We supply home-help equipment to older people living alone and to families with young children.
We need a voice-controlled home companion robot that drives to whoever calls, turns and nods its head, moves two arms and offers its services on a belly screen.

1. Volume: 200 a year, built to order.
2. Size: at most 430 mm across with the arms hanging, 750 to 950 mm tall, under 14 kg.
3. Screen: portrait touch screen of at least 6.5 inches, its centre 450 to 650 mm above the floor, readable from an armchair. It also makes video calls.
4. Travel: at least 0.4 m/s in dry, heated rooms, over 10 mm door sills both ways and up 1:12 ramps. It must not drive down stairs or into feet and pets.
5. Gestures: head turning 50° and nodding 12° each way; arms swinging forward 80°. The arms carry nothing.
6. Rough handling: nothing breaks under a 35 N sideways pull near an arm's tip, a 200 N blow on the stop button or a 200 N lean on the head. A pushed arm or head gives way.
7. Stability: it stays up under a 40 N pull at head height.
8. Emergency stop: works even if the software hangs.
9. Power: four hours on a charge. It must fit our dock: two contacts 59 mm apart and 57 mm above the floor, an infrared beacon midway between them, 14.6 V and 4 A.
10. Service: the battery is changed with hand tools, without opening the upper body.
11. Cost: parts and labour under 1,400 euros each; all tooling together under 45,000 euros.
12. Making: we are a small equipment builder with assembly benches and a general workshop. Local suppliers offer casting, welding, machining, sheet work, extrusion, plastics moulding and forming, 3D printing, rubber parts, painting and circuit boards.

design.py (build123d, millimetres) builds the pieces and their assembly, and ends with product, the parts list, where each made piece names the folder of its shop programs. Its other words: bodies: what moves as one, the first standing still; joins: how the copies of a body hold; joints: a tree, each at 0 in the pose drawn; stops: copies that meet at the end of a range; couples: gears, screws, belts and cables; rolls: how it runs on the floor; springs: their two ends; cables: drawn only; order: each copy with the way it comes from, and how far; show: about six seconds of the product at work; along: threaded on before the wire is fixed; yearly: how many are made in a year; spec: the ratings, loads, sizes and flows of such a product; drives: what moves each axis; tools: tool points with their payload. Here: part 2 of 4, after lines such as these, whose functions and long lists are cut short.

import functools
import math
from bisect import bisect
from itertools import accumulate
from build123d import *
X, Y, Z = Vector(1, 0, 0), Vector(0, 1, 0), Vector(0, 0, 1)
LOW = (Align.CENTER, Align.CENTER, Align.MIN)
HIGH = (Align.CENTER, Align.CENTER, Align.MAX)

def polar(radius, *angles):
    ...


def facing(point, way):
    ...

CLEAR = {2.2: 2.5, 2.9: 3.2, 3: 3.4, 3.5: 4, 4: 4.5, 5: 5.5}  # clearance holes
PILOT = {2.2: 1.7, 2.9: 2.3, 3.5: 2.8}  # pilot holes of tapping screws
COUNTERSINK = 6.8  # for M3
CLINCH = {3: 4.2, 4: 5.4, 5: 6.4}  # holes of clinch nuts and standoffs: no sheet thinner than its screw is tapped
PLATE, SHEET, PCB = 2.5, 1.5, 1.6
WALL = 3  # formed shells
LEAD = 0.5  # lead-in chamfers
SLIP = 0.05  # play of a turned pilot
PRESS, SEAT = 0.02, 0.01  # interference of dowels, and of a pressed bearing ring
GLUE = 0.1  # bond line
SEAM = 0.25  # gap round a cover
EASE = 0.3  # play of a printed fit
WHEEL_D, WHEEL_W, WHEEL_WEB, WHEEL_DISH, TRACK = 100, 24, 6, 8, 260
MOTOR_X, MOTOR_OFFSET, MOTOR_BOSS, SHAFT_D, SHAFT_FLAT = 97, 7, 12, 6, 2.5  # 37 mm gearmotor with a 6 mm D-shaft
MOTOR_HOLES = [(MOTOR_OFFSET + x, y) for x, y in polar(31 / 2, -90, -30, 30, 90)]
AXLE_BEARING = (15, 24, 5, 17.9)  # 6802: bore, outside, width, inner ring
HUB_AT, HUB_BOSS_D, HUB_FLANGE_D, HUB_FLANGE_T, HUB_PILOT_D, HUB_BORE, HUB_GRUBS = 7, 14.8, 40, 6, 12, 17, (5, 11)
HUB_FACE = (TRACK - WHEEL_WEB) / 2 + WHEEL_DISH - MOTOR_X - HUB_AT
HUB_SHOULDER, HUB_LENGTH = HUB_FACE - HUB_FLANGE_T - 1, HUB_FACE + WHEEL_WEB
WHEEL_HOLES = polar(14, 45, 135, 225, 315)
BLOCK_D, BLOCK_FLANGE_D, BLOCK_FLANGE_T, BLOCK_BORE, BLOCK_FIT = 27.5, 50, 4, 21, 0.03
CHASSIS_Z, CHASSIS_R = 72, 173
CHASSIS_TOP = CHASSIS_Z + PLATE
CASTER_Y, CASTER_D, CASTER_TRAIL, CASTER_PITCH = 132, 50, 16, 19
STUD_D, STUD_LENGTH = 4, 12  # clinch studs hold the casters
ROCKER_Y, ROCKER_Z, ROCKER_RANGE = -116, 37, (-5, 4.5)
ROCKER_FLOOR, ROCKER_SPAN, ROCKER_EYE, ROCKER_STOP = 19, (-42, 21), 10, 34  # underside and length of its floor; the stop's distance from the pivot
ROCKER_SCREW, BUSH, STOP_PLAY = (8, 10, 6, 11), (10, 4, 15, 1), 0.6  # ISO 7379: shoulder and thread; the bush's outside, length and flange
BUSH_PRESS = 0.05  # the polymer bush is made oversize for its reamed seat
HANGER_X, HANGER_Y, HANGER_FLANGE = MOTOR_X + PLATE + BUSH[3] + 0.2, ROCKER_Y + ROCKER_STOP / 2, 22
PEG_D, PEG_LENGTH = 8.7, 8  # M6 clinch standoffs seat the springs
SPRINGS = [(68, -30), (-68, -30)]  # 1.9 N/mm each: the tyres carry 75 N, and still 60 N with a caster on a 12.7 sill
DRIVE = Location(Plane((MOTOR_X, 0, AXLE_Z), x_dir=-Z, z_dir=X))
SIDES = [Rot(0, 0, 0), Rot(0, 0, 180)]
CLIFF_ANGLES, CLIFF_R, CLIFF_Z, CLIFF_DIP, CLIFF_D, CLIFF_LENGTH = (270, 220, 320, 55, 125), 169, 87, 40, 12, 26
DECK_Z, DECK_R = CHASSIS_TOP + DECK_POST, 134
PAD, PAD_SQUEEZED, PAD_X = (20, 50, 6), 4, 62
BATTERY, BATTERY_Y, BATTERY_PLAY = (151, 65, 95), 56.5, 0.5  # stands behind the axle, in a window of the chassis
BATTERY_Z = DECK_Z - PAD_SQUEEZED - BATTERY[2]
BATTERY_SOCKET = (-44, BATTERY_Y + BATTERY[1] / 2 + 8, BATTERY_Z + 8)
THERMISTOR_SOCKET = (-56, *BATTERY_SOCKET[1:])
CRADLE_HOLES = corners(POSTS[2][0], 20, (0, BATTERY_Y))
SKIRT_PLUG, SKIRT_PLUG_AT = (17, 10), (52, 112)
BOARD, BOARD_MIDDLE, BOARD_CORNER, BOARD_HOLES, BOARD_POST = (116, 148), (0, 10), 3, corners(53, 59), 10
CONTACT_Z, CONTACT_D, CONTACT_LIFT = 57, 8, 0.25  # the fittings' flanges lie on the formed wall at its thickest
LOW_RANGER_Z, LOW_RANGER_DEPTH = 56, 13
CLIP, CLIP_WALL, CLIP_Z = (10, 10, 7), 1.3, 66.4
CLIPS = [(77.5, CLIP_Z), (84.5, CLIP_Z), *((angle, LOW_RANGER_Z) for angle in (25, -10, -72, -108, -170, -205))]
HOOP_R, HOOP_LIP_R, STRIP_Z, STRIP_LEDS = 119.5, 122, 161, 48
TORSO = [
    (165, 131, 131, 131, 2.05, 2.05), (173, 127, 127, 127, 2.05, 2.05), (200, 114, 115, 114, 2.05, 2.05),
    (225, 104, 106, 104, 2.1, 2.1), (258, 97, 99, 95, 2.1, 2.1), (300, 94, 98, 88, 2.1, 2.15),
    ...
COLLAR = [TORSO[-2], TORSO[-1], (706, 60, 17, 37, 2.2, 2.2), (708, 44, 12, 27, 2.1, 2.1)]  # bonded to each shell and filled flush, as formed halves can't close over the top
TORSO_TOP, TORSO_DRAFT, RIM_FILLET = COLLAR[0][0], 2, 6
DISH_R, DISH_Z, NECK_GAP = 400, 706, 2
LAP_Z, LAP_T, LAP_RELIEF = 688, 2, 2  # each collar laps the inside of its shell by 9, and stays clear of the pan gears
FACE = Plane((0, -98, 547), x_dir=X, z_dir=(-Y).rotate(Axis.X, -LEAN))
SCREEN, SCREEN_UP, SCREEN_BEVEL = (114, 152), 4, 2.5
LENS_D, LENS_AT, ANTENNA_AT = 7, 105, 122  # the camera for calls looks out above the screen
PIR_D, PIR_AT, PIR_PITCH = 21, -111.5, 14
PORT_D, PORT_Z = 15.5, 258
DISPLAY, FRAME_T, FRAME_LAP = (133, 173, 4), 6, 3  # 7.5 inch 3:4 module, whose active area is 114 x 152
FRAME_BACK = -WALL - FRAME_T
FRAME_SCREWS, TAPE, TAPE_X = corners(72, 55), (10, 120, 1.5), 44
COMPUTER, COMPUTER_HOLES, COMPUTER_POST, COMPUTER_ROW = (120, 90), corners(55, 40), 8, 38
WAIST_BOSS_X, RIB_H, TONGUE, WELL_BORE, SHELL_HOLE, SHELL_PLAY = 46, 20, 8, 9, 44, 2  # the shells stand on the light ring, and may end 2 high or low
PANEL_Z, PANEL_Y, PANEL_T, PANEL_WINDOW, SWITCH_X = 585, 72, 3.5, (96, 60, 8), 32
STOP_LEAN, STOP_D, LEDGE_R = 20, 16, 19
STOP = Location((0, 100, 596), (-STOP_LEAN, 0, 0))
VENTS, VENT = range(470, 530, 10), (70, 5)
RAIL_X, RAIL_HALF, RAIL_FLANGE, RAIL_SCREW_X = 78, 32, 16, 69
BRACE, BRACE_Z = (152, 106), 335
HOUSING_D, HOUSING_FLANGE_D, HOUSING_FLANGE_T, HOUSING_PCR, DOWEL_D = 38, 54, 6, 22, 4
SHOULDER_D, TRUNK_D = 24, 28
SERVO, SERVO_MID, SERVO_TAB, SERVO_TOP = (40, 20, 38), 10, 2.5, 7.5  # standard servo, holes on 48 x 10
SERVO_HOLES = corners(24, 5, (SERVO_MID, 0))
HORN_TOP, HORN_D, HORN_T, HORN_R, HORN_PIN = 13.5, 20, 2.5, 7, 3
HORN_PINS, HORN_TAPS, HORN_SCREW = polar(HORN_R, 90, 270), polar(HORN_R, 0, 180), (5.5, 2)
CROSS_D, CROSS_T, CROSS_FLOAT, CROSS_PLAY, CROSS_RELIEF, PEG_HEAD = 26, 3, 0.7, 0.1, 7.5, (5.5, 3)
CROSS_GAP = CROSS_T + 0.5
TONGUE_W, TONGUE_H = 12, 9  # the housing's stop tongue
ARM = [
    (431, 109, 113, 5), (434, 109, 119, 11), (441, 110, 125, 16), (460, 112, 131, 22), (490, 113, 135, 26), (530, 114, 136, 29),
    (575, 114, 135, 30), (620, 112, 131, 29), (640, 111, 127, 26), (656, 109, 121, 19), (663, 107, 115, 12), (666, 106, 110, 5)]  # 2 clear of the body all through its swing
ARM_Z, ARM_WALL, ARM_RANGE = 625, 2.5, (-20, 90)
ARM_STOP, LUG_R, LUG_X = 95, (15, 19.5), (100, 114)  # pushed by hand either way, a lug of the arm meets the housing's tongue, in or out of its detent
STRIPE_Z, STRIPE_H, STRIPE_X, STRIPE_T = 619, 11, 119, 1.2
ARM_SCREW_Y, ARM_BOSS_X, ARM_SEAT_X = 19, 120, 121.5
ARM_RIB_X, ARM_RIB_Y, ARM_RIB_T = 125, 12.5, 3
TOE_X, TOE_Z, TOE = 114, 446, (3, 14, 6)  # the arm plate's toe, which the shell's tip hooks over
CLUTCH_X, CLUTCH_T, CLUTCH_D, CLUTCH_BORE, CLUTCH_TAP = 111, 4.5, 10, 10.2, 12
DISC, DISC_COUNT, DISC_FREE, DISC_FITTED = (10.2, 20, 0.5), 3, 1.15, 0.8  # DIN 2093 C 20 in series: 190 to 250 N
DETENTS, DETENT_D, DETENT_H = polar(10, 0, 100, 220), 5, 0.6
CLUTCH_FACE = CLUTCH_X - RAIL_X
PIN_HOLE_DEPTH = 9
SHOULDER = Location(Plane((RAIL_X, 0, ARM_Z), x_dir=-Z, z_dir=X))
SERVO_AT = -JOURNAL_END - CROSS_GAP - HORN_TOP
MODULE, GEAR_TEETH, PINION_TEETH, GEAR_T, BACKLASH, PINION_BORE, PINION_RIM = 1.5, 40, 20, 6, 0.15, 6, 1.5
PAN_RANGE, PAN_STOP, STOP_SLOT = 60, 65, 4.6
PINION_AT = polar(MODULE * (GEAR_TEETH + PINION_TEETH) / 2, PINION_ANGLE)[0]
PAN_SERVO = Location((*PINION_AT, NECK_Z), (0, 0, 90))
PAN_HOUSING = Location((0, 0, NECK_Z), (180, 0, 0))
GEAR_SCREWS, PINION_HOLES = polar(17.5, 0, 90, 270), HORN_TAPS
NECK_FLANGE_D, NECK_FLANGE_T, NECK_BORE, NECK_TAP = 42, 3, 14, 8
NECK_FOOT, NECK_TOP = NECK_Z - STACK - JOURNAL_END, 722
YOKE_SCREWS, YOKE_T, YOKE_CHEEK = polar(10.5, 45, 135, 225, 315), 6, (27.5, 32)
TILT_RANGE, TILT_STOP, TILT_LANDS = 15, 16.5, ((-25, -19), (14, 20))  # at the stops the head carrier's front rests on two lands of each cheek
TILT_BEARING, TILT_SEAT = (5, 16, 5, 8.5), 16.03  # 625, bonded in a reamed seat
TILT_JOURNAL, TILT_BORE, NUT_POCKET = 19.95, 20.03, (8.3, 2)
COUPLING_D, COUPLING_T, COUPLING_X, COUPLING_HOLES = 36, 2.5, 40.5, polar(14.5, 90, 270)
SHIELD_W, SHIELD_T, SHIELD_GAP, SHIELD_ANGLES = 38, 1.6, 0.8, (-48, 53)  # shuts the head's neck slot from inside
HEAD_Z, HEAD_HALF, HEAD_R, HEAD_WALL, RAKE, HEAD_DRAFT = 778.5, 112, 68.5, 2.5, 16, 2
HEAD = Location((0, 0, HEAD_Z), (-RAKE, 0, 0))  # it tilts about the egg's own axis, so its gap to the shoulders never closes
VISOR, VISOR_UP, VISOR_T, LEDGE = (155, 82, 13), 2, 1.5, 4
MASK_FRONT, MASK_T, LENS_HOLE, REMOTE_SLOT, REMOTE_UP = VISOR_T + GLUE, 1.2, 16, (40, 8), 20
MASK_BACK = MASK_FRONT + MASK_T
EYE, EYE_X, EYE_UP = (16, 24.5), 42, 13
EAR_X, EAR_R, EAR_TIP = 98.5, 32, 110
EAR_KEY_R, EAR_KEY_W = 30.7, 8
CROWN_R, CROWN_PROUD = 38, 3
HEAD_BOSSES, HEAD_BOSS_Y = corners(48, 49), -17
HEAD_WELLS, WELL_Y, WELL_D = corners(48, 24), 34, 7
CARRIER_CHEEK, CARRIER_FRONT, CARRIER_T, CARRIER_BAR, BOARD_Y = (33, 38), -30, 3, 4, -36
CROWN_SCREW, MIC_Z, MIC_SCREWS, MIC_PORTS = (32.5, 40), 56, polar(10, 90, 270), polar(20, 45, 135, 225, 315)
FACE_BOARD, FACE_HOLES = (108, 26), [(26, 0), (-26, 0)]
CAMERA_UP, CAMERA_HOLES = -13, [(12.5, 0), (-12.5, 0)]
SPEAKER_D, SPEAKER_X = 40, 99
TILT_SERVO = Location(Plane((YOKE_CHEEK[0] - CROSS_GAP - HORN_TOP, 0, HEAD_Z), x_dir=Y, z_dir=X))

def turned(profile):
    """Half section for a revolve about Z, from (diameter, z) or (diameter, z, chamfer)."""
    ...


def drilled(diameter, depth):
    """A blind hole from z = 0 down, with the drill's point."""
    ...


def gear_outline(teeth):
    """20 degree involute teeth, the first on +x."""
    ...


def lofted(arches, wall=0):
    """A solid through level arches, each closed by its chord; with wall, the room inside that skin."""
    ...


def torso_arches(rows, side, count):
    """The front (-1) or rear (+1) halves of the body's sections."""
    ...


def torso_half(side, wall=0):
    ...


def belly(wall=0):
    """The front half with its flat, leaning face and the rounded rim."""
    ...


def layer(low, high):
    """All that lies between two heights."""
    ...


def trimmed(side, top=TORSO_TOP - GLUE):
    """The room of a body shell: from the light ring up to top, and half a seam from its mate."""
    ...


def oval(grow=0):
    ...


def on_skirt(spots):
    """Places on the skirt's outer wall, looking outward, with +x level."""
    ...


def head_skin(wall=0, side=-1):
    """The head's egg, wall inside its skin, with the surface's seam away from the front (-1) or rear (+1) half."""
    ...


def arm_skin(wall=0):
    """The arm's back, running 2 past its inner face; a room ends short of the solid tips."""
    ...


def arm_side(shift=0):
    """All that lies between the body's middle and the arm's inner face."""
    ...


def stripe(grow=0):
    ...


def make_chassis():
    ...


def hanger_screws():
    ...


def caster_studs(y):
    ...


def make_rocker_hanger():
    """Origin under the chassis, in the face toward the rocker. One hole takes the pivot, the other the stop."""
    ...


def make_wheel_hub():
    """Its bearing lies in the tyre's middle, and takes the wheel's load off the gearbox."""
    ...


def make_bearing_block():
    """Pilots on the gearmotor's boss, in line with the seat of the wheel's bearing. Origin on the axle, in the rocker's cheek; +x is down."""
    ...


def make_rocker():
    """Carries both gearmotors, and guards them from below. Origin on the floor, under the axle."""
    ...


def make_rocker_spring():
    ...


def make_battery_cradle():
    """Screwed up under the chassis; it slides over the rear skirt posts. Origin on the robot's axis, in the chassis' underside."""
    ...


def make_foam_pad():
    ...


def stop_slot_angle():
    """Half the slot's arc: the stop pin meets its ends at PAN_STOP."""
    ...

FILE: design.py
def make_pan_gear():
    with BuildPart() as part:
        extrude(gear_outline(GEAR_TEETH), amount=GEAR_T, dir=Z)
        Hole(SHOULDER_D / 2)
        chamfer(faces().sort_by(Axis.Z)[-1].inner_wires()[0].edges(), LEAD)
        with BuildSketch():
            with BuildLine(mode=Mode.PRIVATE):
                way = CenterArc((0, 0), HOUSING_PCR, 180 - stop_slot_angle(), 2 * stop_slot_angle())
            SlotArc(way, STOP_SLOT)
        extrude(amount=GEAR_T, mode=Mode.SUBTRACT)
        with Locations(*GEAR_SCREWS):
            Hole(3 / 2)
    return part.part


def make_pan_pinion():
    """Its rim pilots on the servo's horn."""
    with BuildPart() as part:
        extrude(Pos(0, 0, -PINION_RIM) * gear_outline(PINION_TEETH), amount=GEAR_T + PINION_RIM, dir=Z)
        Cylinder((HORN_D + SLIP) / 2, PINION_RIM, align=HIGH, mode=Mode.SUBTRACT)
        Hole(PINION_BORE / 2)
        with Locations(*PINION_HOLES):
            Hole(CLEAR[3] / 2)
    return part.part


@functools.cache
def collar():
    """The shoulders' crown, with the dish under the head."""
    with BuildPart() as part:
        for side in (-1, 1):
            add(lofted(torso_arches(COLLAR, side, 6)))
        for z, size in ((TORSO_TOP - 1, (68, 29)), (TORSO_TOP + 2, (66, 28)), (TORSO_TOP + 6, (50, 20))):
            with BuildSketch(Plane.XY.offset(z)), Locations((0, 11)):
                Ellipse(*size)
        loft(ruled=True, mode=Mode.SUBTRACT)
        with Locations((0, 0, DISH_Z + DISH_R)):
            Sphere(DISH_R, rotation=(90, 0, 0), mode=Mode.SUBTRACT)
        Hole(TRUNK_D / 2 + NECK_GAP, depth=2 * TORSO_TOP)
    return part.part


def collar_lap(side):
    """Follows the inside of one body shell, a bond line from it."""
    with BuildPart() as part:
        add(torso_half(side, WALL + GLUE))
        add(layer(LAP_Z, TORSO_TOP + 1), mode=Mode.INTERSECT)
        add(torso_half(side, WALL + GLUE + LAP_T), mode=Mode.SUBTRACT)
        for at, teeth in (((0, 0), GEAR_TEETH), (PINION_AT, PINION_TEETH)):
            with Locations((*at, LAP_Z)):
                Cylinder(MODULE * (teeth + 2) / 2 + LAP_RELIEF, 2 * LAP_RELIEF, mode=Mode.SUBTRACT)
    return part.part


def make_front_collar():
    with BuildPart() as part:
        add(collar())
        add(collar_lap(-1))
        add(trimmed(-1, NECK_TOP), mode=Mode.INTERSECT)
    return part.part


def make_rear_collar():
    with BuildPart() as part:
        add(collar())
        add(collar_lap(1))
        add(trimmed(1, NECK_TOP), mode=Mode.INTERSECT)
    return part.part


def make_yoke():
    """Origin on the neck's end. The left cheek carries the servo and the hub's journal, the right one the tilt pivot; the shield lies under the head's skin."""
    inner, outer = YOKE_CHEEK
    axis, half = HEAD_Z - NECK_TOP, TRUNK_D / 2 + 1
    servo = Plane(Pos(0, 0, -NECK_TOP) * TILT_SERVO)
    low_land, high_land = ([Vector(CARRIER_FRONT + CARRIER_T, z).rotate(Axis.Z, way * TILT_STOP - RAKE) + Y * axis for z in land] for way, land in zip((1, -1), TILT_LANDS))
    front = [*map(tuple, high_land[::-1]), *map(tuple, low_land[::-1]), (-half, YOKE_T), (half, YOKE_T)]
    tail = SERVO_MID + SERVO[0] / 2 + 9
    with BuildPart(mode=Mode.PRIVATE) as shield:
        add(head_skin(HEAD_WALL + SHIELD_GAP))
        add(head_skin(HEAD_WALL + SHIELD_GAP + SHIELD_T), mode=Mode.SUBTRACT)
        with BuildSketch(Plane.YZ):
            Polygon((0, 0), *polar(2 * HEAD_R, *(a - 90 for a in SHIELD_ANGLES)), align=None)
        extrude(amount=SHIELD_W / 2, both=True, mode=Mode.INTERSECT)
        with BuildPart():
            with Locations((0, 0, -axis)):
                Cylinder(TRUNK_D / 2 + 2, 20, align=HIGH)  # pilot on the neck
            add(head_skin(HEAD_WALL + SHIELD_GAP + SHIELD_T / 2), mode=Mode.INTERSECT)
        Hole(TRUNK_D / 2 + EASE, depth=2 * HEAD_R)
    with BuildPart() as part:
        Box(2 * outer, 2 * half, YOKE_T, align=LOW)
        with Locations((0, 0, axis)):
            add(shield.part)
        for x, back in ((inner, [(half, axis - 22), (tail, axis - 9), (tail, axis + 9), (8, axis + 17)]), (-outer, [(half - 2, axis + 8)])):
            with BuildSketch(Plane.YZ.offset(x)):
                Polygon(*[p[:2] for p in front], *back, align=None)
            extrude(amount=outer - inner, dir=X)
        with BuildSketch(servo), Locations((SERVO_MID, 0)):
            RectangleRounded(SERVO[0] + 17, SERVO[1] - 3, 2)
            Rectangle(SERVO[0] + 1, SERVO[1], mode=Mode.SUBTRACT)
        extrude(amount=inner - servo.origin.X)
        with Locations((inner, 0, axis)):
            Box(CROSS_GAP + HORN_T + 1, CROSS_D + 4 * CROSS_FLOAT, CROSS_D, align=(Align.MAX, Align.CENTER, Align.CENTER), mode=Mode.SUBTRACT)  # way of the coupling
        with Locations(servo), Locations(*SERVO_HOLES):
            Cylinder(PILOT[2.9] / 2, 8.5, align=LOW, mode=Mode.SUBTRACT)
        with Locations(facing((outer, 0, axis), X)):
            Hole(TILT_BORE / 2, depth=outer - inner)
        with Locations(facing((-outer, 0, axis), -X)):
            Cylinder(4, CARRIER_CHEEK[0] - outer, align=LOW)  # bears on the inner ring
            Hole(CLEAR[5] / 2, depth=6)
        with BuildSketch(Plane.YZ.offset(-inner)), Locations((0, axis)):
            RegularPolygon(NUT_POCKET[0] / 2, 6, major_radius=False)
        extrude(amount=-NUT_POCKET[1], mode=Mode.SUBTRACT)
        with BuildSketch(Plane.YZ.offset(-inner)), Locations((SERVO_HOLES[2][0], axis)):
            SlotCenterToCenter(10, 6.5, rotation=90)  # the driver's way to the servo's screws
        extrude(amount=inner - outer, mode=Mode.SUBTRACT)
        Hole(NECK_BORE / 2, depth=YOKE_T)
        with Locations(*YOKE_SCREWS):
            Cylinder(CLEAR[3] / 2, YOKE_T, align=LOW, mode=Mode.SUBTRACT)
    return part.part


def coupling_profile():
    return [(TILT_JOURNAL, YOKE_CHEEK[0] - COUPLING_X, LEAD), (TILT_JOURNAL, 0), (COUPLING_D, 0), (COUPLING_D, COUPLING_T, LEAD)]


def make_tilt_hub():
    """Screwed to the head carrier; its journal runs in the yoke, and two pins take the coupling disc."""
    end = coupling_profile()[0][1]
    with BuildPart() as part:
        revolve(turned([(0, end), *coupling_profile(), (0, COUPLING_T)]), Axis.Z)
        with Locations(*COUPLING_HOLES):
            Hole(CLEAR[2.9] / 2)
        with Locations(*[facing((x, y, end), -Z) for x, y in HORN_PINS]):
            add(drilled(HORN_PIN - PRESS, PIN_HOLE_DEPTH), mode=Mode.SUBTRACT)
    return part.part


# ======== Body shells

def make_front_shell():
    with BuildPart() as part:
        add(belly())
        add(trimmed(-1), mode=Mode.INTERSECT)
        add(belly(WALL), mode=Mode.SUBTRACT)
        extrude(FACE * oval(SEAM), amount=2 * WALL, both=True, mode=Mode.SUBTRACT)
        with Locations(facing((0, 0, PORT_Z), Y)):
            Hole(PORT_D / 2 + SEAM, depth=200)
        with Locations(facing((0, 0, ARM_Z), X)):
            Hole(SHELL_HOLE / 2, depth=200)
    return part.part


def make_rear_shell():
    with BuildPart() as part:
        add(torso_half(1))
        add(trimmed(1), mode=Mode.INTERSECT)
        add(torso_half(1, WALL), mode=Mode.SUBTRACT)
        with BuildSketch(Plane.XZ):
            with Locations((0, PANEL_Z)):
                RectangleRounded(*PANEL_WINDOW)
            with Locations(*[(0, z) for z in VENTS]):
                SlotOverall(*VENT)
            with Locations(*rear_screws()):
                Circle(WELL_BORE / 2)
        extrude(amount=-200, mode=Mode.SUBTRACT)
        with Locations(facing((0, 0, ARM_Z), X)):
            Hole(SHELL_HOLE / 2, depth=200)
    return part.part


def rear_screws():
    return [(s * x, z) for x, z in ((WAIST_BOSS_X, PORT_Z), (RAIL_SCREW_X, PANEL_Z)) for s in (1, -1)]


def rib_band(side, z, gap=GLUE, reach=200):
    """A hoop on the inside of one body shell, as far as reach from the seam."""
    with BuildPart() as part:
        add(torso_half(side, WALL + gap))
        with Locations((0, 0, z)):
            Box(300, 2 * reach, RIB_H, mode=Mode.INTERSECT)
        add(torso_half(side, 2 * WALL), mode=Mode.SUBTRACT)
    return part.part


def make_front_rib():
    """Glued in the front shell: socket of the ranger, bosses of the waist screws, tongues behind the seam."""
    with BuildPart() as part:
        with BuildSketch(Plane.XZ):
            with Locations(*rear_screws()[:2]):
                Circle(4.5)
                Rectangle(2, RIB_H - 4)
        extrude(amount=200)
        with Locations(facing((0, sonar_y() + 13, PORT_Z), -Y)):
            Cylinder(PORT_D / 2 + 4, 30, align=LOW)
        add(torso_half(-1, WALL + 1), mode=Mode.INTERSECT)
        add(rib_band(-1, PORT_Z))
        add(rib_band(1, PORT_Z, 0.3, TONGUE))
        with Locations(facing((0, 0, PORT_Z), Y)):
            Hole(PORT_D / 2 + GLUE, depth=200)
        with Locations(*[facing((x, 0, z), Y) for x, z in rear_screws()[:2]]):
            Hole(PILOT[3.5] / 2, depth=12)
    return part.part


def sonar_y():
    return -next(r[2] for r in TORSO if r[0] == PORT_Z)


def make_rear_rib():
    """Glued in the rear shell: the wells of the waist screws."""
    with BuildPart() as part:
        with BuildSketch(Plane.XZ), Locations(*rear_screws()[:2]):
            Circle(WELL_BORE / 2 + 1.5)
        extrude(amount=-200)
        add(torso_half(1, WALL + 1), mode=Mode.INTERSECT)
        with BuildPart(mode=Mode.ADD):
            add(rib_band(1, PORT_Z))
            split(bisect_by=Plane.XZ.offset(-TONGUE - 1), keep=Keep.BOTTOM)
        with Locations(*[facing((x, 4, z), Y) for x, z in rear_screws()[:2]]):
            Cylinder(WELL_BORE / 2, 200, align=LOW, mode=Mode.SUBTRACT)
            Hole(CLEAR[3.5] / 2, depth=5)
    return part.part


def stop_ledge(wall=0):
    """The stop button's ledge, which stands out through the shell's window; with wall, the room in it."""
    floor = PANEL_Z - PANEL_WINDOW[1] / 2 + LEAD + wall
    with BuildPart() as part:
        with BuildSketch(Plane(STOP).offset(-wall)):
            SlotCenterPoint((0, -2 * LEDGE_R), (0, 0), 2 * (LEDGE_R - wall))
        extrude(amount=-4 * LEDGE_R)
        if not wall:
            fillet(faces().sort_by(Axis(STOP))[-1].edges(), 2)
        with Locations((0, PANEL_Y - 1 - 2 * wall, floor)):
            Box(100, 100, 100, align=(Align.CENTER, Align.MIN, Align.MIN), mode=Mode.INTERSECT)
    return part.part


def make_switch_panel():
    """Glued in the rear shell: a sunk panel for the main switch, the stop button's ledge, the slotted wells of the upper screws, tongues behind the seam."""
    with BuildPart() as part:
        with BuildSketch(Plane.XZ.offset(PANEL_T - PANEL_Y)), Locations((0, PANEL_Z)):
            RectangleRounded(PANEL_WINDOW[0] + 8, PANEL_WINDOW[1] + 8, PANEL_WINDOW[2] + 4)
        extrude(amount=-30)
        with BuildSketch(Plane.XZ.offset(-RAIL_HALF)), Locations(*rear_screws()[2:]):
            SlotCenterToCenter(2 * SHELL_PLAY, WELL_BORE + 4, rotation=90)
        extrude(amount=-100)
        add(torso_half(1, WALL + 0.5), mode=Mode.INTERSECT)
        add(rib_band(1, PANEL_Z))
        add(rib_band(-1, PANEL_Z, 0.3, TONGUE))
        with BuildSketch(Plane.XZ.offset(-PANEL_Y)), Locations((0, PANEL_Z)):
            RectangleRounded(*PANEL_WINDOW)
        extrude(amount=-30, mode=Mode.SUBTRACT)
        add(stop_ledge())
        add(stop_ledge(WALL), mode=Mode.SUBTRACT)
        with Locations(STOP):
            Hole(STOP_D / 2 + EASE, depth=2 * WALL)
        with BuildSketch(Plane.XZ.offset(-PANEL_Y)), Locations((-SWITCH_X, PANEL_Z)):
            Rectangle(19.3, 13.1)  # rocker switch
        extrude(amount=PANEL_T, mode=Mode.SUBTRACT)
        with Locations((-SWITCH_X, PANEL_Y - 2, PANEL_Z)):
            Box(24, PANEL_T, 17, align=(Align.CENTER, Align.MAX, Align.CENTER), mode=Mode.SUBTRACT)  # its wings snap behind a wall of 2
        for y, width in ((RAIL_HALF + 4, WELL_BORE), (RAIL_HALF, CLEAR[4] + EASE)):
            with BuildSketch(Plane.XZ.offset(-y)), Locations(*rear_screws()[2:]):
                SlotCenterToCenter(2 * SHELL_PLAY, width, rotation=90)
            extrude(amount=-100, mode=Mode.SUBTRACT)
    return part.part


def make_display_frame():
    """Glued behind the front shell's rim: seat of the oval panel, pocket of the display."""
    with BuildPart() as part:
        with BuildSketch():
            add(oval(FRAME_LAP))
            with Locations((0, SCREEN_UP)):
                Rectangle(DISPLAY[0] + 2 * SEAM, DISPLAY[1] + 2 * SEAM, mode=Mode.SUBTRACT)
        extrude(amount=FRAME_T)
        for at, d in ((PIR_AT, PIR_D), (LENS_AT, LENS_D)):
            with Locations((0, at)):
                Hole(d / 2 + SEAM)
                with Locations((PIR_PITCH, 0), (-PIR_PITCH, 0)):
                    Hole(PILOT[2.2] / 2)
        with Locations(*[(x, y, FRAME_T) for x, y in FRAME_SCREWS]):
            CounterSinkHole(CLEAR[3] / 2, COUNTERSINK / 2, counter_sink_angle=90)
    return part.part


def make_display_tape():
    """Two strips hold the display on its bracket, clear of the oval panel."""
    with BuildPart() as part:
        with BuildSketch():
            RectangleRounded(*TAPE[:2], 2)
        extrude(amount=TAPE[2])
    return part.part


def screen_window():
    with BuildSketch() as window, Locations((0, SCREEN_UP)):
        RectangleRounded(SCREEN[0] + 4 * SEAM, SCREEN[1] + 4 * SEAM, 1)
    return window.sketch


def panel_blank():
    with BuildPart() as part:
        with BuildSketch():
            add(oval())
            add(screen_window(), mode=Mode.SUBTRACT)
            for at, d in ((PIR_AT, PIR_D), (LENS_AT, LENS_D)):
                with Locations((0, at)):
                    Circle(d / 2 + SEAM, mode=Mode.SUBTRACT)
        extrude(amount=WALL)
    return part.part


def make_oval_panel():
    """Its window is bevelled down to the display's glass."""
    with BuildPart() as part:
        add(panel_blank())
        chamfer(faces().sort_by(Axis.Z)[-1].inner_wires().sort_by(SortBy.LENGTH)[-1].edges(), SCREEN_BEVEL)
    return part.part


# ======== Arms

def arm_screws(x):
    return [facing((x, y, STRIPE_Z), X) for y in (ARM_SCREW_Y, -ARM_SCREW_Y)]


def make_arm_shell():
    """Hooks over the plate's toe, swings in, and is held by two screws under the stripe."""
    with BuildPart() as room:
        add(arm_skin(ARM_WALL))
        with Locations(*arm_screws(ARM_BOSS_X)):
            Cylinder(4, 30, align=LOW, mode=Mode.SUBTRACT)
        with Locations((TOE_X + TOE[0] / 2, 0, TOE_Z)):
            Box(TOE[0] + 2 * EASE, TOE[1] + 2 * EASE, 2 * TOE[2] + 2)
    with BuildPart() as recess:
        add(stripe(SEAM))
        add(arm_skin(STRIPE_T + GLUE), mode=Mode.SUBTRACT)
    with BuildPart() as part:
        add(arm_skin())
        for cut in (room.part, arm_side(), recess.part):
            add(cut, mode=Mode.SUBTRACT)
        with Locations(*arm_screws(ARM_SEAT_X)):
            Cylinder(4.8 / 2, 20, align=LOW, mode=Mode.SUBTRACT)
            Hole(CLEAR[2.2] / 2, depth=3)
    return part.part


def arm_lug():
    """In the shoulder's frame: what is left of a ring when the housing's tongue has swung to both stops."""
    with BuildPart() as part:
        with BuildSketch(Plane.XY.offset(LUG_X[0] - RAIL_X)):
            Circle(LUG_R[1])
            Circle(LUG_R[0], mode=Mode.SUBTRACT)
            for angle in (ARM_STOP, -ARM_STOP):
                Rectangle(4 * LUG_R[1], 2 * LUG_R[1] + TONGUE_W, rotation=angle, align=(Align.CENTER, Align.MIN if angle > 0 else Align.MAX), mode=Mode.SUBTRACT)
                Rectangle(4 * LUG_R[1], TONGUE_W, rotation=angle, mode=Mode.SUBTRACT)
        extrude(amount=LUG_X[1] - LUG_X[0])
    return part.part


def make_arm_plate():
    """The arm's spar: it closes the shell toward the body, two ribs stiffen it, and its pad carries the detent's cones and the stop lug."""
    low, high = ARM[2][0] + 6, ARM[-3][0] - 5
    with BuildPart() as part:
        add(arm_skin(ARM_WALL + SEAM))
        add(arm_side(ARM_WALL), mode=Mode.INTERSECT)
        add(arm_side(), mode=Mode.SUBTRACT)
        with BuildPart():
            with BuildSketch(Plane.YZ), Locations((ARM_RIB_Y, low), (-ARM_RIB_Y, low)):
                Rectangle(ARM_RIB_T, ARM_Z + 12 - low, align=(Align.CENTER, Align.MIN))
            extrude(amount=ARM_RIB_X)
            add(arm_skin(ARM_WALL + 1), mode=Mode.INTERSECT)
            add(arm_side(ARM_WALL / 2), mode=Mode.SUBTRACT)
        add(layer(low, high), mode=Mode.INTERSECT)
        with Locations(facing((CLUTCH_X, 0, ARM_Z), X)):
            Cylinder(TRUNK_D / 2 + 2, CLUTCH_T, align=LOW)
            Hole(CLUTCH_BORE / 2, depth=10)
        with Locations(SHOULDER):
            add(arm_lug())
        with Locations(SHOULDER), Locations(*[(x, y, CLUTCH_FACE) for x, y in DETENTS]):
            Cone(DETENT_D / 2 - SLIP - DETENT_H / 0.6, DETENT_D / 2 - SLIP, DETENT_H, align=HIGH)
        with Locations(*arm_screws(ARM_BOSS_X)):
            Cylinder(3, 6.5, align=HIGH)
            Hole(PILOT[2.2] / 2, depth=6)
        with BuildSketch(Plane.XZ.shift_origin((TOE_X, 0, TOE_Z))):
            thick, wide, long = TOE
            Polygon((0, -long), (thick - 1, -long), (thick, 0), (thick, 10), (-1.5, 22), (-1.5, 2), (0, 2), align=None)
        extrude(amount=wide / 2, both=True)
    return part.part


def make_arm_stripe():
    """Covers the arm's two screws."""
    with BuildPart() as part:
        add(arm_skin())
        add(stripe(), mode=Mode.INTERSECT)
        add(arm_skin(STRIPE_T), mode=Mode.SUBTRACT)
    return part.part


# ======== Head

def visor_prism(grow=0, taper=0):
    """The visor's outline, from 25 in front of the parting outward."""
    with BuildPart() as part:
        with BuildSketch(Plane.XZ.offset(25)), Locations((0, VISOR_UP)):
            RectangleRounded(VISOR[0] + 2 * grow, VISOR[1] + 2 * grow, VISOR[2] + grow)
        extrude(amount=50, taper=taper)
    return part.part


def head_blank(side):
    """The room of one shell: its side of the parting, between the drafted ear faces."""
    lean = 80 * math.tan(math.radians(HEAD_DRAFT))
    outline = [(EAR_X, 0), (EAR_X, -3 * side), (-EAR_X, -3 * side), (-EAR_X, 0), (lean - EAR_X, 80 * side), (EAR_X - lean, 80 * side)]
    return Solid.extrude(Face(Wire.make_polygon([(x, y, -80) for x, y in outline])), Z * 160)


def head_notches(side):
    """The openings of the crown cap and of the neck, which the parting halves."""
    neck = TRUNK_D / 2 + 1
    with BuildPart() as part:
        with Locations((0, 0, 40)):
            Cylinder(CROWN_R + SEAM, 100, align=LOW)
        with BuildSketch(Plane.XY.offset(-35)):
            if side < 0:
                with Locations((0, 0.5)):
                    Circle(neck + 1)
            else:
                Polygon((-neck - 1.5, -10), (neck + 1.5, -10), (neck, 49), (-neck, 49), align=None)
                fillet(vertices().group_by(Axis.Y)[-1], neck - 3)
        extrude(amount=-100)
    return part.part


def make_face_shell():
    with BuildPart() as room:
        add(head_skin(HEAD_WALL))
        with BuildPart(mode=Mode.SUBTRACT):  # ledge behind the visor
            add(visor_prism(2, -1))
            add(head_skin(MASK_BACK + GLUE + 1.6), mode=Mode.SUBTRACT)
        with BuildSketch(Plane.XZ.offset(-HEAD_BOSS_Y)), Locations(*HEAD_BOSSES):
            Circle(3)
        extrude(amount=30, taper=-1, mode=Mode.SUBTRACT)
    with BuildPart() as rebate:
        add(visor_prism(0.15, -0.5))
        add(head_skin(MASK_BACK + GLUE), mode=Mode.SUBTRACT)
    with BuildPart() as part:
        add(head_skin())
        split(bisect_by=Plane.XZ, keep=Keep.TOP)
        with BuildPart():  # lip
            add(head_skin(HEAD_WALL / 2 + 0.1))
            split(bisect_by=Plane.XZ.offset(-2), keep=Keep.TOP)
        add(head_blank(-1), mode=Mode.INTERSECT)
        for cut in (room.part, rebate.part, visor_prism(-LEDGE, 1), head_notches(-1)):
            add(cut, mode=Mode.SUBTRACT)
        with Locations(*[facing((x, HEAD_BOSS_Y, z), -Y) for x, z in HEAD_BOSSES]):
            Cone(PILOT[2.9] / 2 + 0.05, PILOT[2.9] / 2 - 0.1, 13, align=LOW, mode=Mode.SUBTRACT)  # drafted pilot holes
    return part.part


def screw_wells():
    with BuildPart() as part:
        with BuildSketch(Plane.XZ.offset(-WELL_Y - 2)), Locations(*HEAD_WELLS):
            Circle(WELL_D / 2)
        extrude(amount=-40, taper=-1)
    return part.part


def make_back_shell():
    with BuildPart() as room:
        add(head_skin(HEAD_WALL, 1))
        with BuildPart():  # rebate for the lip
            add(head_skin(HEAD_WALL / 2 - 0.05, 1))
            split(bisect_by=Plane.XZ.offset(-2.2), keep=Keep.TOP)
        with BuildSketch(Plane.XZ.offset(-WELL_Y)), Locations(*HEAD_WELLS):
            Circle(WELL_D / 2 + 1.7)
        extrude(amount=-40, taper=-1, mode=Mode.SUBTRACT)
    with BuildPart() as part:
        add(head_skin(0, 1))
        split(bisect_by=Plane.XZ, keep=Keep.BOTTOM)
        add(head_blank(1), mode=Mode.INTERSECT)
        for cut in (room.part, screw_wells(), head_notches(1)):
            add(cut, mode=Mode.SUBTRACT)
        with Locations(*[facing((x, WELL_Y, z), Y) for x, z in HEAD_WELLS]):
            Hole(CLEAR[2.9] / 2, depth=3)
        with Locations((EAR_X - 2, 0), (2 - EAR_X, 0)):
            Box(8, EAR_KEY_R + EASE, EAR_KEY_W + EASE, align=(Align.CENTER, Align.MIN, Align.CENTER), mode=Mode.SUBTRACT)  # notches for the ear caps' keys
    return part.part


def eye_prism(side, grow=0):
    with BuildPart() as part:
        with BuildSketch(Plane.XZ.offset(-BOARD_Y + PCB + 2)), Locations((side * EYE_X, EYE_UP)):
            SlotOverall(EYE[1] + 2 * grow, EYE[0] + 2 * grow, rotation=90)
        extrude(amount=40)
    return part.part


def make_visor():
    """One unbroken smoked pane."""
    with BuildPart() as part:
        add(head_skin())
        add(visor_prism(), mode=Mode.INTERSECT)
        add(head_skin(VISOR_T), mode=Mode.SUBTRACT)
    return part.part


def make_face_mask():
    """Black, right behind the visor: it holds the eyes, and hides all else but the camera and the infrared emitters."""
    with BuildPart() as part:
        add(head_skin(MASK_FRONT))
        add(visor_prism(), mode=Mode.INTERSECT)
        for cut in (head_skin(MASK_BACK), eye_prism(1, SEAM), eye_prism(-1, SEAM)):
            add(cut, mode=Mode.SUBTRACT)
        with BuildSketch(Plane.XZ):
            with Locations((0, CAMERA_UP)):
                Circle(LENS_HOLE / 2)
            with Locations((0, REMOTE_UP)):
                SlotOverall(*REMOTE_SLOT)
        extrude(amount=HEAD_R, mode=Mode.SUBTRACT)
    return part.part


def make_left_eye():
    """A diffuser cup over three LEDs, with a rim round its sunk face and a flange behind the mask."""
    with BuildPart() as part:
        add(head_skin(MASK_FRONT + GLUE))
        add(eye_prism(1), mode=Mode.INTERSECT)
        for mode, grow, inside, outside in ((Mode.ADD, 2, MASK_BACK + GLUE, MASK_BACK + 1.6), (Mode.SUBTRACT, -2, None, MASK_FRONT + 0.6), (Mode.SUBTRACT, -1.2, MASK_FRONT + 1.9, None)):
            with BuildPart(mode=mode):
                add(eye_prism(1, grow))
                if inside:
                    add(head_skin(inside), mode=Mode.INTERSECT)
                if outside:
                    add(head_skin(outside), mode=Mode.SUBTRACT)
    return part.part


def make_right_eye():
    with BuildPart() as part:
        add(make_left_eye())
        mirror(about=Plane.YZ, mode=Mode.REPLACE)
    return part.part


def make_ear_cap():
    """Its cone is bedded on tape in the face shell and keyed in the back shell. Origin on the head's axis, in the ear face; +x is to the back."""
    tip, seat, bore = EAR_TIP - EAR_X, SPEAKER_X - EAR_X, SPEAKER_D / 2 + EASE
    with BuildPart() as part:
        with BuildSketch(Plane.XZ):
            with BuildLine():
                TangentArc((0, tip), (EAR_R, 0.9), tangent=(1, 0))
                Polyline((EAR_R, 0.9), (EAR_R, 0.1), (28.6, 0.1), (33.2, -4), (33.2, -5), (bore, -5), (bore, seat), (bore - 2, seat), (bore - 2, tip - 5.5))
                TangentArc((0, tip - 2), (bore - 2, tip - 5.5), tangent=(1, 0))
                Line((0, tip - 2), (0, tip))
            make_face()
        revolve(axis=Axis.Z)
        with Locations((EAR_KEY_R, 0, 0.5)):
            Box(4, EAR_KEY_W, 4, align=(Align.MAX, Align.CENTER, Align.MAX))
        with Locations(*polar(15, -48, -24, 0, 24, 48), *polar(10, -36, 0, 36)):
            Hole(1.25)  # sound holes
    return part.part

def make_crown_cap():
    """Covers the microphones; two legs stand on the head carrier."""
    x, z = CROWN_SCREW
    with BuildPart() as room:
        add(head_skin(-1))
        Cylinder(CROWN_R - 2, 200, mode=Mode.INTERSECT)
        with Locations(*[(px, py, MIC_Z + PCB) for px, py in MIC_SCREWS + MIC_PORTS]):
            Cylinder(3, 30, align=LOW, mode=Mode.SUBTRACT)
    with BuildPart() as part:
        add(head_skin(-CROWN_PROUD))
        with Locations((0, 0, 45)):
            Cylinder(CROWN_R, 40, align=LOW, mode=Mode.INTERSECT)
        fillet(faces().sort_by(Axis.Z)[-1].outer_wire().edges(), 1.5)
        with BuildPart(mode=Mode.SUBTRACT):
            add(head_skin(HEAD_WALL))
            Cylinder(CROWN_R - 4, 200, mode=Mode.SUBTRACT)
        add(room.part, mode=Mode.SUBTRACT)
        for s in (1, -1):
            with Locations((s * x, HEAD_BOSS_Y + CARRIER_BAR, z - 5)):
                Box(6, 10, 32, align=(Align.CENTER, Align.MIN, Align.MIN))
            with Locations(facing((s * x, HEAD_BOSS_Y + CARRIER_BAR, z), -Y)):
                Hole(PILOT[2.9] / 2, depth=11)
        with Locations(*[(px, py, MIC_Z + PCB) for px, py in MIC_SCREWS]):
            Cylinder(PILOT[2.2] / 2, 7, align=LOW, mode=Mode.SUBTRACT)
        with Locations(*MIC_PORTS):
            Hole(3 / 2, depth=100)  # sound ports
    return part.part


def make_head_carrier():
    """Swings on the yoke, and carries both shells, the crown cap, the face board and the camera."""
    inner, outer = CARRIER_CHEEK
    bar = HEAD_BOSS_Y + CARRIER_BAR
    with BuildPart() as part:
        with BuildSketch(Plane.XZ.offset(-CARRIER_FRONT)):
            with Locations((0, 2)):
                Rectangle(2 * outer, 56)
            with Locations((0, CAMERA_UP), (0, EYE_UP)):
                RectangleRounded(20, 12, 3, mode=Mode.SUBTRACT)  # ways of the plugs
        extrude(amount=-CARRIER_T)
        for x in (inner, -outer):
            with BuildSketch(Plane.YZ.offset(x)):
                Polygon((CARRIER_FRONT, -26), (HEAD_BOSS_Y, -38), (bar, -38), (16, -14), (16, 14),
                        (0, CROWN_SCREW[1] - 5), (HEAD_BOSS_Y, CROWN_SCREW[1] - 5), (CARRIER_FRONT, 30), align=None)
                fillet(vertices().group_by(Axis.X)[-1], 10)
            extrude(amount=outer - inner)
        with BuildSketch(Plane.XZ.offset(-HEAD_BOSS_Y)):
            x, z = HEAD_BOSSES[0]
            with Locations((x, 0)):
                SlotCenterToCenter(2 * z, 9, rotation=90)
            Polygon((outer, -38), (x, -z), (x, z), (CROWN_SCREW[0] - 3, z - 4), (CROWN_SCREW[0] - 3, CROWN_SCREW[1] - 5), (outer, CROWN_SCREW[1] - 5), align=None)
            mirror(about=Plane.YZ)
            with Locations(*HEAD_BOSSES, CROWN_SCREW, (-CROWN_SCREW[0], CROWN_SCREW[1])):
                Circle(CLEAR[2.9] / 2, mode=Mode.SUBTRACT)
        extrude(amount=-CARRIER_BAR)
        with Locations(*[facing((x, WELL_Y, z), Y) for x, z in HEAD_WELLS]):
            Cylinder(3.5, WELL_Y - bar, align=HIGH)
            Hole(PILOT[2.9] / 2, depth=10)
        for holes, up, screw in ((FACE_HOLES, EYE_UP, 2.9), (CAMERA_HOLES, CAMERA_UP, 2.2)):
            with Locations(*[facing((x, BOARD_Y, up + z), -Y) for x, z in holes]):
                Cylinder(screw + 0.5, CARRIER_FRONT - BOARD_Y, align=HIGH)
                Hole(PILOT[screw] / 2, depth=10)
        with Locations(Plane(X * COUPLING_X, x_dir=Y, z_dir=X)):
            Cylinder(COUPLING_D / 2 + 0.5, COUPLING_X - inner, align=HIGH)
            Cylinder(COUPLING_D / 2 + 0.5, 20, align=LOW, mode=Mode.SUBTRACT)  # way of the hub
            Hole(TILT_BORE / 2, depth=9)
            with Locations(*COUPLING_HOLES):
                Hole(PILOT[2.9] / 2, depth=9)
        with Locations(facing(-X * inner, -X)):
            Cylinder(11, TILT_BEARING[2] + 1, align=LOW)
            Hole(TILT_SEAT / 2, depth=8)
    return part.part


def make_face_board():
    with BuildPart() as part:
        with BuildSketch():
            RectangleRounded(*FACE_BOARD, BOARD_CORNER)
        extrude(amount=PCB)
        with Locations(*FACE_HOLES):
            Hole(3.2 / 2)
    return part.part


# ======== Bought parts, modelled simply

BUTTON_HEADS = {3: (5.7, 1.65), 4: (7.6, 2.2), 5: (9.5, 2.75), 6: (10.5, 3.3)}  # ISO 7380
PAN_HEADS = {2.2: (4.2, 1.8), 2.9: (5.5, 2.4), 3.5: (6.6, 2.9)}
CLINCH_BODIES = {3: (6.3, 1.5), 4: (7.9, 2), 5: (8.7, 2)}


@functools.cache
def make_round(*steps, bore=0):
    """A stack of (diameter, from z, to z) with a bore: pins, washers, rings and set screws."""
    with BuildPart() as part:
        for d, low, high in steps:
            with Locations((0, 0, low)):
                Cylinder(d / 2, high - low, align=LOW)
        if bore:
            Hole(bore / 2, depth=100)
    return part.part


@functools.cache
def make_screw(d, length):
    """Button head in the metric sizes, pan head in the tapping sizes."""
    head_d, head_h = (BUTTON_HEADS | PAN_HEADS)[d]
    with BuildPart() as part:
        revolve(turned([(0, -length), (d, -length), (d, 0), (head_d, 0), (head_d, head_h / 3), (head_d * 0.6, head_h), (0, head_h)]), Axis.Z)
    return part.part


def make_disc_spring():
    """As fitted, standing on its outer rim."""
    bore, outside, thick = DISC
    with BuildPart() as part:
        revolve(turned([(bore, DISC_FITTED - thick), (outside, 0), (outside, thick), (bore, DISC_FITTED)]), Axis.Z)
    return part.part


def make_countersunk_screw(d, length):
    with BuildPart() as part:
        revolve(turned([(0, -length), (d, -length), (d, -0.62 * d), (2.24 * d, 0), (0, 0)]), Axis.Z)
    return part.part


def make_nut(d, flats, height):
    with BuildPart() as part:
        with BuildSketch():
            RegularPolygon(flats / 2, 6, major_radius=False)
        extrude(amount=height)
        Hole(d / 2)
    return part.part


def make_clinch_nut(d):
    return make_round((CLINCH[d], -0.9, 0), (CLINCH_BODIES[d][0], 0, CLINCH_BODIES[d][1]), bore=d)


def make_inner_ring(bearing):
    return make_round((bearing[3], 0, bearing[2]), bore=bearing[0])


def make_outer_ring(bearing):
    return make_round((bearing[1], 0, bearing[2]), bore=bearing[3] + 0.5)


def make_clip(bore, outside, thickness, mouth):
    with BuildPart() as part:
        Cylinder(outside / 2, thickness, align=LOW)
        Hole(bore / 2)
        Box(outside, mouth, 2 * thickness, align=(Align.MIN, Align.CENTER, Align.CENTER), mode=Mode.SUBTRACT)
    return part.part


def make_post(length, stud=0):
    """M4 hexagon spacer, tapped at the top, and at the foot too if it has no stud."""
    with BuildPart() as part:
        with BuildSketch():
            RegularPolygon(7 / 2, 6, major_radius=False)
        extrude(amount=length)
        with Locations((0, 0, length)):
            Hole(4 / 2, depth=12)
        Cylinder(4 / 2, stud or 12, align=HIGH if stud else LOW, mode=Mode.ADD if stud else Mode.SUBTRACT)
    return part.part


def make_gearmotor():
    with BuildPart() as part:
        with Locations((MOTOR_OFFSET, 0)):
            add(make_round((37, -24, 0), (36, -76, -24), (12, -79, -76), (32, -88, -79)))  # gearbox, motor, encoder
        Cylinder(MOTOR_BOSS / 2, 6, align=LOW)
        with Locations((MOTOR_OFFSET, 0, -84)):
            Box(8, 38, 6)  # six-pole socket
        Hole(SHAFT_D / 2, depth=6)
        with Locations(*MOTOR_HOLES):
            Hole(3 / 2, depth=6)
    return part.part


def make_d_shaft(length, flat):
    with BuildPart() as part:
        add(make_round((SHAFT_D - 0.03, -5, length)))
        with Locations((SHAFT_FLAT, 0, length - flat)):
            Box(3, 8, flat, align=(Align.MIN, Align.CENTER, Align.MIN), mode=Mode.SUBTRACT)
    return part.part


def make_wheel_rim():
    with BuildPart() as part:
        Cylinder(WHEEL_D / 2 - 10, WHEEL_W)
        Hole(WHEEL_D / 2 - 13)
        with Locations((0, 0, WHEEL_DISH)):
            Cylinder(WHEEL_D / 2 - 12, WHEEL_WEB)
        Hole(HUB_PILOT_D / 2)
        with Locations(*WHEEL_HOLES):
            Hole(CLEAR[4] / 2)
        with PolarLocations(28, 6):
            Hole(6)
    return part.part


def make_tyre(d, width, bore):
    with BuildPart() as part:
        Cylinder(d / 2, width)
        fillet(edges().filter_by(GeomType.CIRCLE), 5)
        Hole(bore / 2)
    return part.part


def make_caster_plate():
    """Origin on the floor, under the swivel."""
    with BuildPart() as part:
        with BuildSketch(Plane.XY.offset(CHASSIS_Z)):
            RectangleRounded(50, 50, 5)
        extrude(amount=-PLATE)
        add(make_round((32, 65, CHASSIS_Z - 1), (8, 61, 65), (12, 59, 61)))  # ball race and king pin
        with Locations(*caster_studs(0)):
            Hole(CLEAR[4] / 2, depth=100)
    return part.part


def make_caster_fork():
    with BuildPart() as part:
        with BuildSketch(Plane.YZ):
            Polygon((-13, 64.9), (-13, 56), (CASTER_TRAIL - 5, CASTER_D / 2 - 7), (CASTER_TRAIL + 8, CASTER_D / 2 - 7), (CASTER_TRAIL + 8, CASTER_D / 2 + 7), (13, 64.9), align=None)
            fillet(vertices().group_by(Axis.Y)[0], 5)
        extrude(amount=13, both=True)
        Box(22, 80, 61.1, align=LOW, mode=Mode.SUBTRACT)
        add(make_round((32, 61.1, 64.9)))
        Hole(8.1 / 2, depth=100)
        with Locations(facing((0, CASTER_TRAIL, CASTER_D / 2), X)):
            Cylinder(6 / 2, 29)
    return part.part


def make_battery():
    with BuildPart() as part:
        Box(*BATTERY, align=LOW)
        fillet(edges(), 3)
        with Locations(Vector(BATTERY_SOCKET) - (0, BATTERY_Y, BATTERY_Z)):
            Box(14, 10, 8, align=(Align.CENTER, Align.MAX, Align.CENTER))  # XT30 socket
        with Locations(Vector(THERMISTOR_SOCKET) - (0, BATTERY_Y, BATTERY_Z)):
            Box(7, 10, 6, align=(Align.CENTER, Align.MAX, Align.CENTER))
    return part.part


def make_skirt_plug():
    """The socket snaps into the chassis from below, with the skirt's plug in it. Origin in the chassis' underside."""
    wide, deep = SKIRT_PLUG
    with BuildPart() as part:
        Box(wide, deep, 13, align=LOW)
        Box(wide + 4, deep + 2, 2, align=HIGH)
        Box(wide - 1, deep - 1, 12, align=HIGH)
        with BuildSketch(Plane.XZ):
            Polygon((-wide / 2 - 0.7, PLATE + 0.1), (wide / 2 + 0.7, PLATE + 0.1), (wide / 2 - 0.5, 10), (0.5 - wide / 2, 10), align=None)  # snap wings
        extrude(amount=3, both=True)
    return part.part


def make_led_strip():
    with BuildPart() as part:
        Cylinder(HOOP_R + 0.4, 10)
        with PolarLocations(HOOP_R + 1, STRIP_LEDS, start_angle=180 / STRIP_LEDS):
            Box(1.6, 5, 5)
        Hole(HOOP_R)
        with Locations((0, HOOP_R)):
            Box(7, 10, 12, mode=Mode.SUBTRACT)
    return part.part


def make_servo_case():
    """Origin on the output's axis, in the upper face of the tabs."""
    with BuildPart() as part:
        with BuildSketch(Plane.XY.offset(SERVO_TOP)), Locations((SERVO_MID, 0)):
            RectangleRounded(*SERVO[:2], 1.5)
        extrude(amount=-SERVO[2])
        with Locations((SERVO_MID, 0)):
            Box(SERVO[0] + 14, SERVO[1] - 2, SERVO_TAB, align=HIGH)
        add(make_round((13, SERVO_TOP - 1, SERVO_TOP + 1)))
        with Locations((0, 0, SERVO_TOP + 1)):
            Hole(6 / 2, depth=5)
        with Locations(*SERVO_HOLES):
            Hole(3.6 / 2)
    return part.part


def make_servo_horn():
    """The output with its round horn and retaining screw: two tapped holes and two plain ones."""
    with BuildPart() as part:
        add(make_round((5.95, SERVO_TOP - 3, HORN_TOP), (9, SERVO_TOP + 1.2, HORN_TOP), (HORN_D, HORN_TOP - HORN_T, HORN_TOP), (HORN_SCREW[0], HORN_TOP, HORN_TOP + HORN_SCREW[1])))
        with Locations(*polar(HORN_R, 0, 90, 180, 270)):
            Hole(3 / 2)
    return part.part


def make_display():
    """The cover glass stands in the oval panel's window, at the foot of its bevel."""
    with BuildPart() as part:
        Box(*DISPLAY, align=HIGH)
        Box(*SCREEN, -FRAME_BACK - TAPE[2] - DISPLAY[2] - SCREEN_BEVEL, align=LOW)
        with Locations((0, 8 - DISPLAY[1] / 2, -DISPLAY[2])):
            Box(30, 6, 2, align=HIGH)  # socket of the flat cable
    return part.part


def make_computer():
    with BuildPart() as part:
        with BuildSketch():
            RectangleRounded(*COMPUTER, 3)
        extrude(amount=PCB)
        Box(42, 42, 6, align=LOW)
        with GridLocations(8, 1, 6, 1):
            Box(2, 42, 16, align=LOW)  # heat sink
        with GridLocations(20, 2 * COMPUTER_ROW, 5, 2):
            Box(14, 9, 8, align=LOW)  # sockets
        with Locations(*COMPUTER_HOLES):
            Hole(3.2 / 2)
    return part.part


def make_motion_sensor():
    """Origin behind the display frame."""
    rim = FRAME_T + WALL + 0.5
    with BuildPart() as part:
        with BuildSketch(Plane.XZ):
            with BuildLine():
                TangentArc((0, rim + 6), (PIR_D / 2, rim), tangent=(1, 0))
                Polyline((PIR_D / 2, rim), (PIR_D / 2, 0), (0, 0), (0, rim + 6))
            make_face()
        revolve(axis=Axis.Z)
        Box(2 * PIR_PITCH + 7, 23, PCB, align=HIGH)
        Box(9, 5, 7, align=HIGH)
        with Locations((PIR_PITCH, 0), (-PIR_PITCH, 0)):
            Hole(CLEAR[2.2] / 2)
    return part.part


def make_ranger():
    with BuildPart() as part:
        add(make_round((PORT_D, -13, 0.5), (PORT_D + 4, -15, -13), (8, -20, -15)))
        add(make_round((PORT_D - 3, -0.3, 1), bore=PORT_D - 5), mode=Mode.SUBTRACT)  # gap round the transducer
    return part.part


def make_low_ranger():
    """Its face lies flush with the skirt; the chain's two plugs go into its sides."""
    with BuildPart() as part:
        add(make_round((PORT_D, -LOW_RANGER_DEPTH, 0), (PORT_D + 4, -WALL - 1.8, -WALL - 0.3)))
        with Locations((0, 0, -WALL - 4)):
            Box(PORT_D + 8, 8, 4.4)
    return part.part


def make_cable_clip():
    """Origin in its adhesive face; the cables run along x."""
    with BuildPart() as part:
        Box(*CLIP, align=LOW)
        with Locations((0, 0, CLIP[2] / 2)):
            Box(CLIP[0], CLIP[1] - 2 * CLIP_WALL, CLIP[2] - 2 * CLIP_WALL, mode=Mode.SUBTRACT)
        with Locations((0, 0, CLIP[2])):
            Box(CLIP[0], 1, 3 * CLIP_WALL, mode=Mode.SUBTRACT)
    return part.part


def make_stop_button():
    with BuildPart() as part:
        add(make_round((15, -30, -12), (STOP_D, -12, 0), (21, 0, 4), (14, 4, 11), (29, 11, 20)))
        fillet(edges().group_by(Axis.Z)[-1], 4)
    return part.part


def make_main_switch():
    with BuildPart() as part:
        Box(19, 12.7, 11, align=HIGH)
        Box(7.8, 4.8, 17, align=HIGH)
        Box(21, 15, 2, align=LOW)
        with BuildSketch(Plane.XZ):
            Polygon((-8, 2), (8, 2), (8, 5), (0, 3.2), (-8, 3), align=None)  # rocker
            Polygon((-10.1, -2.1), (-9, -9), (9, -9), (10.1, -2.1), align=None)  # snap wings
        extrude(amount=5, both=True)
    return part.part


def make_jack():
    with BuildPart() as part:
        add(make_round((10, CONTACT_LIFT, 2), (8, -8, 2), (6.5, -13, -8)))
        add(make_round((5.7, -9, 2)), mode=Mode.SUBTRACT)
        add(make_round((2, -9, 1)))
    return part.part


def make_antenna():
    with BuildPart() as part:
        Box(50, 12, 0.6, align=LOW)
    return part.part


def make_camera():
    with BuildPart() as part:
        Box(32, 18, PCB, align=LOW)
        Box(14, 14, 8, align=LOW)
        Cylinder(6, 24, align=LOW)
        Box(10, 5, 4, align=HIGH)
        with Locations(*CAMERA_HOLES):
            Hole(CLEAR[2.2] / 2)
    return part.part


def make_call_camera():
    """Origin behind the display frame."""
    with BuildPart() as part:
        Cylinder(LENS_D / 2, FRAME_T + WALL - 1, align=LOW)
        Box(2 * PIR_PITCH + 7, 12, PCB, align=HIGH)
        Box(9, 5, 5, align=HIGH)
        with Locations((PIR_PITCH, 0), (-PIR_PITCH, 0)):
            Hole(CLEAR[2.2] / 2)
    return part.part


def make_microphones():
    with BuildPart() as part:
        Cylinder(26, PCB, align=LOW)
        with Locations((-17, 0)):
            Box(5, 10, 4, align=HIGH)
        with Locations(*MIC_SCREWS):
            Hole(CLEAR[2.2] / 2)
        with Locations(*MIC_PORTS):
            Hole(0.5)
    return part.part


def make_speaker():
    with BuildPart() as part:
        revolve(turned([(0, -12), (22, -12), (22, -6), (SPEAKER_D - 4, -2.5), (SPEAKER_D, -2.5), (SPEAKER_D, 0), (SPEAKER_D - 5, 0), (12, -3), (0, -2)]), Axis.Z)
    return part.part


# ======== Places

def on(points, z, way=Z, frame=Location()):
    """A place at each point of a level, looking along way."""
    return [frame * facing((x, y, z), way) for x, y in points]


def pair(*places):
    """The left copies, then the right ones."""
    return [side * place for side in SIDES for place in places]


BELLY = Location(FACE)
HUB = DRIVE * Pos(0, 0, HUB_AT)
WHEEL = HUB * Pos(0, 0, HUB_FACE + WHEEL_WEB / 2 - WHEEL_DISH)
BLOCK, AXLE_SEAT = DRIVE * Pos(0, 0, PLATE), HUB * Pos(0, 0, HUB_SHOULDER - AXLE_BEARING[2])
CASTERS = [Pos(0, -CASTER_Y), Pos(0, CASTER_Y)]
HANGERS = [Pos(0, HANGER_Y) * side * Pos(HANGER_X, 0, CHASSIS_Z) for side in SIDES]
ROCKER_SCREWS = [facing((s * HANGER_X, y, ROCKER_Z), -X * s) for s in (1, -1) for y in (ROCKER_Y, ROCKER_Y + ROCKER_STOP)]
PADS = [(PAD_X, BATTERY_Y), (-PAD_X, BATTERY_Y)]
CLIP_PLACES = [place * Location((0, 0, -WALL - GLUE), (180, 0, 0)) for place in on_skirt(CLIPS)]
CLIFFS = [Rot(0, 0, angle) for angle in CLIFF_ANGLES]
BRACES = [Location(Plane((0, s * RAIL_HALF, BRACE_Z), x_dir=X, z_dir=Y * s)) for s in (-1, 1)]
HOUSINGS = [*pair(SHOULDER), PAN_HOUSING]
SERVOS = [*pair(SHOULDER * Pos(0, 0, SERVO_AT)), PAN_SERVO, TILT_SERVO]
PINION = PAN_SERVO * Pos(0, 0, HORN_TOP)
PANEL = Location(Plane((0, PANEL_Y, PANEL_Z), x_dir=X, z_dir=Y))
COMPUTER_AT = BELLY * Location((0, 0, FRAME_BACK - COMPUTER_POST), (0, 180, 0))
TILT_HUB = HEAD * Location(Plane(X * COUPLING_X, x_dir=Y, z_dir=X))
TILT_HORN = TILT_HUB * Pos(0, 0, TILT_SERVO.position.X - COUPLING_X)
COUPLED = [*SERVOS[:2], TILT_HORN]
TILT_PIVOT = HEAD * facing(-X * CARRIER_CHEEK[0], -X)
FACE_BOARD_AT, CAMERA_AT = (HEAD * Location(Plane((0, BOARD_Y, up), x_dir=X, z_dir=-Y)) for up in (EYE_UP, CAMERA_UP))
EARS = [HEAD * Location(Plane(way * EAR_X, x_dir=Y, z_dir=way)) for way in (X, -X)]


def copies(piece, places):
    return [place * piece for place in places]


if __name__ == "__main__":
    assembly = Compound(children=[
        Pos(0, 0, CHASSIS_Z) * make_chassis(),  # Chassis-1
        Location() * make_rocker(),  # Rocker-1
        *copies(make_round((BUSH[0] + BUSH_PRESS, -BUSH[1] + BUSH[3], 0), (BUSH[2], 0, BUSH[3]), bore=ROCKER_SCREW[0] + SLIP), [facing((s * (MOTOR_X + PLATE), ROCKER_Y, ROCKER_Z), X * s) for s in (1, -1)]),  # Rocker bush
        *copies(make_rocker_hanger(), HANGERS),  # Rocker hanger
        *copies(make_round((ROCKER_SCREW[2], -ROCKER_SCREW[3], 0), (ROCKER_SCREW[0], 0, ROCKER_SCREW[1]), (13, ROCKER_SCREW[1], ROCKER_SCREW[1] + 5.5)), ROCKER_SCREWS),  # Rocker screw
        *copies(make_nut(6, 10, 7), [place * facing((0, 0, -PLATE), -Z) for place in ROCKER_SCREWS]),  # Rocker nut
        *copies(make_screw(4, 8), on(hanger_screws(), CHASSIS_TOP)),  # Hanger screw
        *copies(make_clinch_nut(4), on(hanger_screws(), CHASSIS_Z - PLATE, -Z)),  # Hanger nut
        *copies(make_rocker_spring(), on(SPRINGS, ROCKER_FLOOR + PLATE)),  # Rocker spring
        *copies(make_round((PEG_D, 0, PEG_LENGTH), bore=6), on(SPRINGS, ROCKER_FLOOR) + on(SPRINGS, CHASSIS_TOP, -Z)),  # Spring peg
        *copies(make_gearmotor(), pair(DRIVE)),  # Gearmotor
        *copies(make_d_shaft(21, 12), pair(DRIVE)),  # Gearmotor shaft
        *copies(make_screw(3, 10), pair(*on(MOTOR_HOLES, BLOCK_FLANGE_T, frame=BLOCK))),  # Motor screw
        *copies(make_wheel_hub(), pair(HUB)),  # Wheel hub
        *copies(make_round((4, -4, 0)), pair(*[HUB * facing((SHAFT_FLAT + 4, 0, z), X) for z in HUB_GRUBS])),  # Hub set screw
        *copies(make_wheel_rim(), pair(WHEEL)),  # Wheel rim
        *copies(make_tyre(WHEEL_D, WHEEL_W, WHEEL_D - 20), pair(WHEEL)),  # Tyre
        *copies(make_screw(4, 12), pair(*on(WHEEL_HOLES, HUB_LENGTH, frame=HUB))),  # Wheel screw
        *copies(make_bearing_block(), pair(BLOCK)),  # Bearing block
        *copies(make_inner_ring(AXLE_BEARING), pair(AXLE_SEAT)),  # Axle bearing inner ring
        *copies(make_outer_ring(AXLE_BEARING), pair(AXLE_SEAT)),  # Axle bearing outer ring
        *copies(make_clinch_nut(4), on(CRADLE_HOLES, CHASSIS_TOP)),  # Chassis nut
        *copies(make_caster_plate(), CASTERS),  # Caster plate
        *copies(make_caster_fork(), CASTERS),  # Caster fork
        *copies(make_tyre(CASTER_D, 20, 6.1), [c * facing((0, CASTER_TRAIL, CASTER_D / 2), X) for c in CASTERS]),  # Caster wheel
        *copies(make_round((STUD_D, 0, STUD_LENGTH)), on(caster_studs(-CASTER_Y) + caster_studs(CASTER_Y), CHASSIS_TOP, -Z)),  # Caster stud
        *copies(make_nut(4, 7, 5), on(caster_studs(-CASTER_Y) + caster_studs(CASTER_Y), CHASSIS_Z - PLATE, -Z)),  # Caster nut
        *copies(make_foam_pad(), on(PADS, BATTERY_Z - PAD_SQUEEZED) + on(PADS, DECK_Z, -Z)),  # Foam pad
        Pos(0, BATTERY_Y, BATTERY_Z) * make_battery(),  # Battery-1
        Pos(0, 0, CHASSIS_Z) * make_battery_cradle(),  # Battery cradle-1
        *copies(make_screw(4, 8), on(CRADLE_HOLES, CHASSIS_Z - SHEET, -Z)),  # Cradle screw
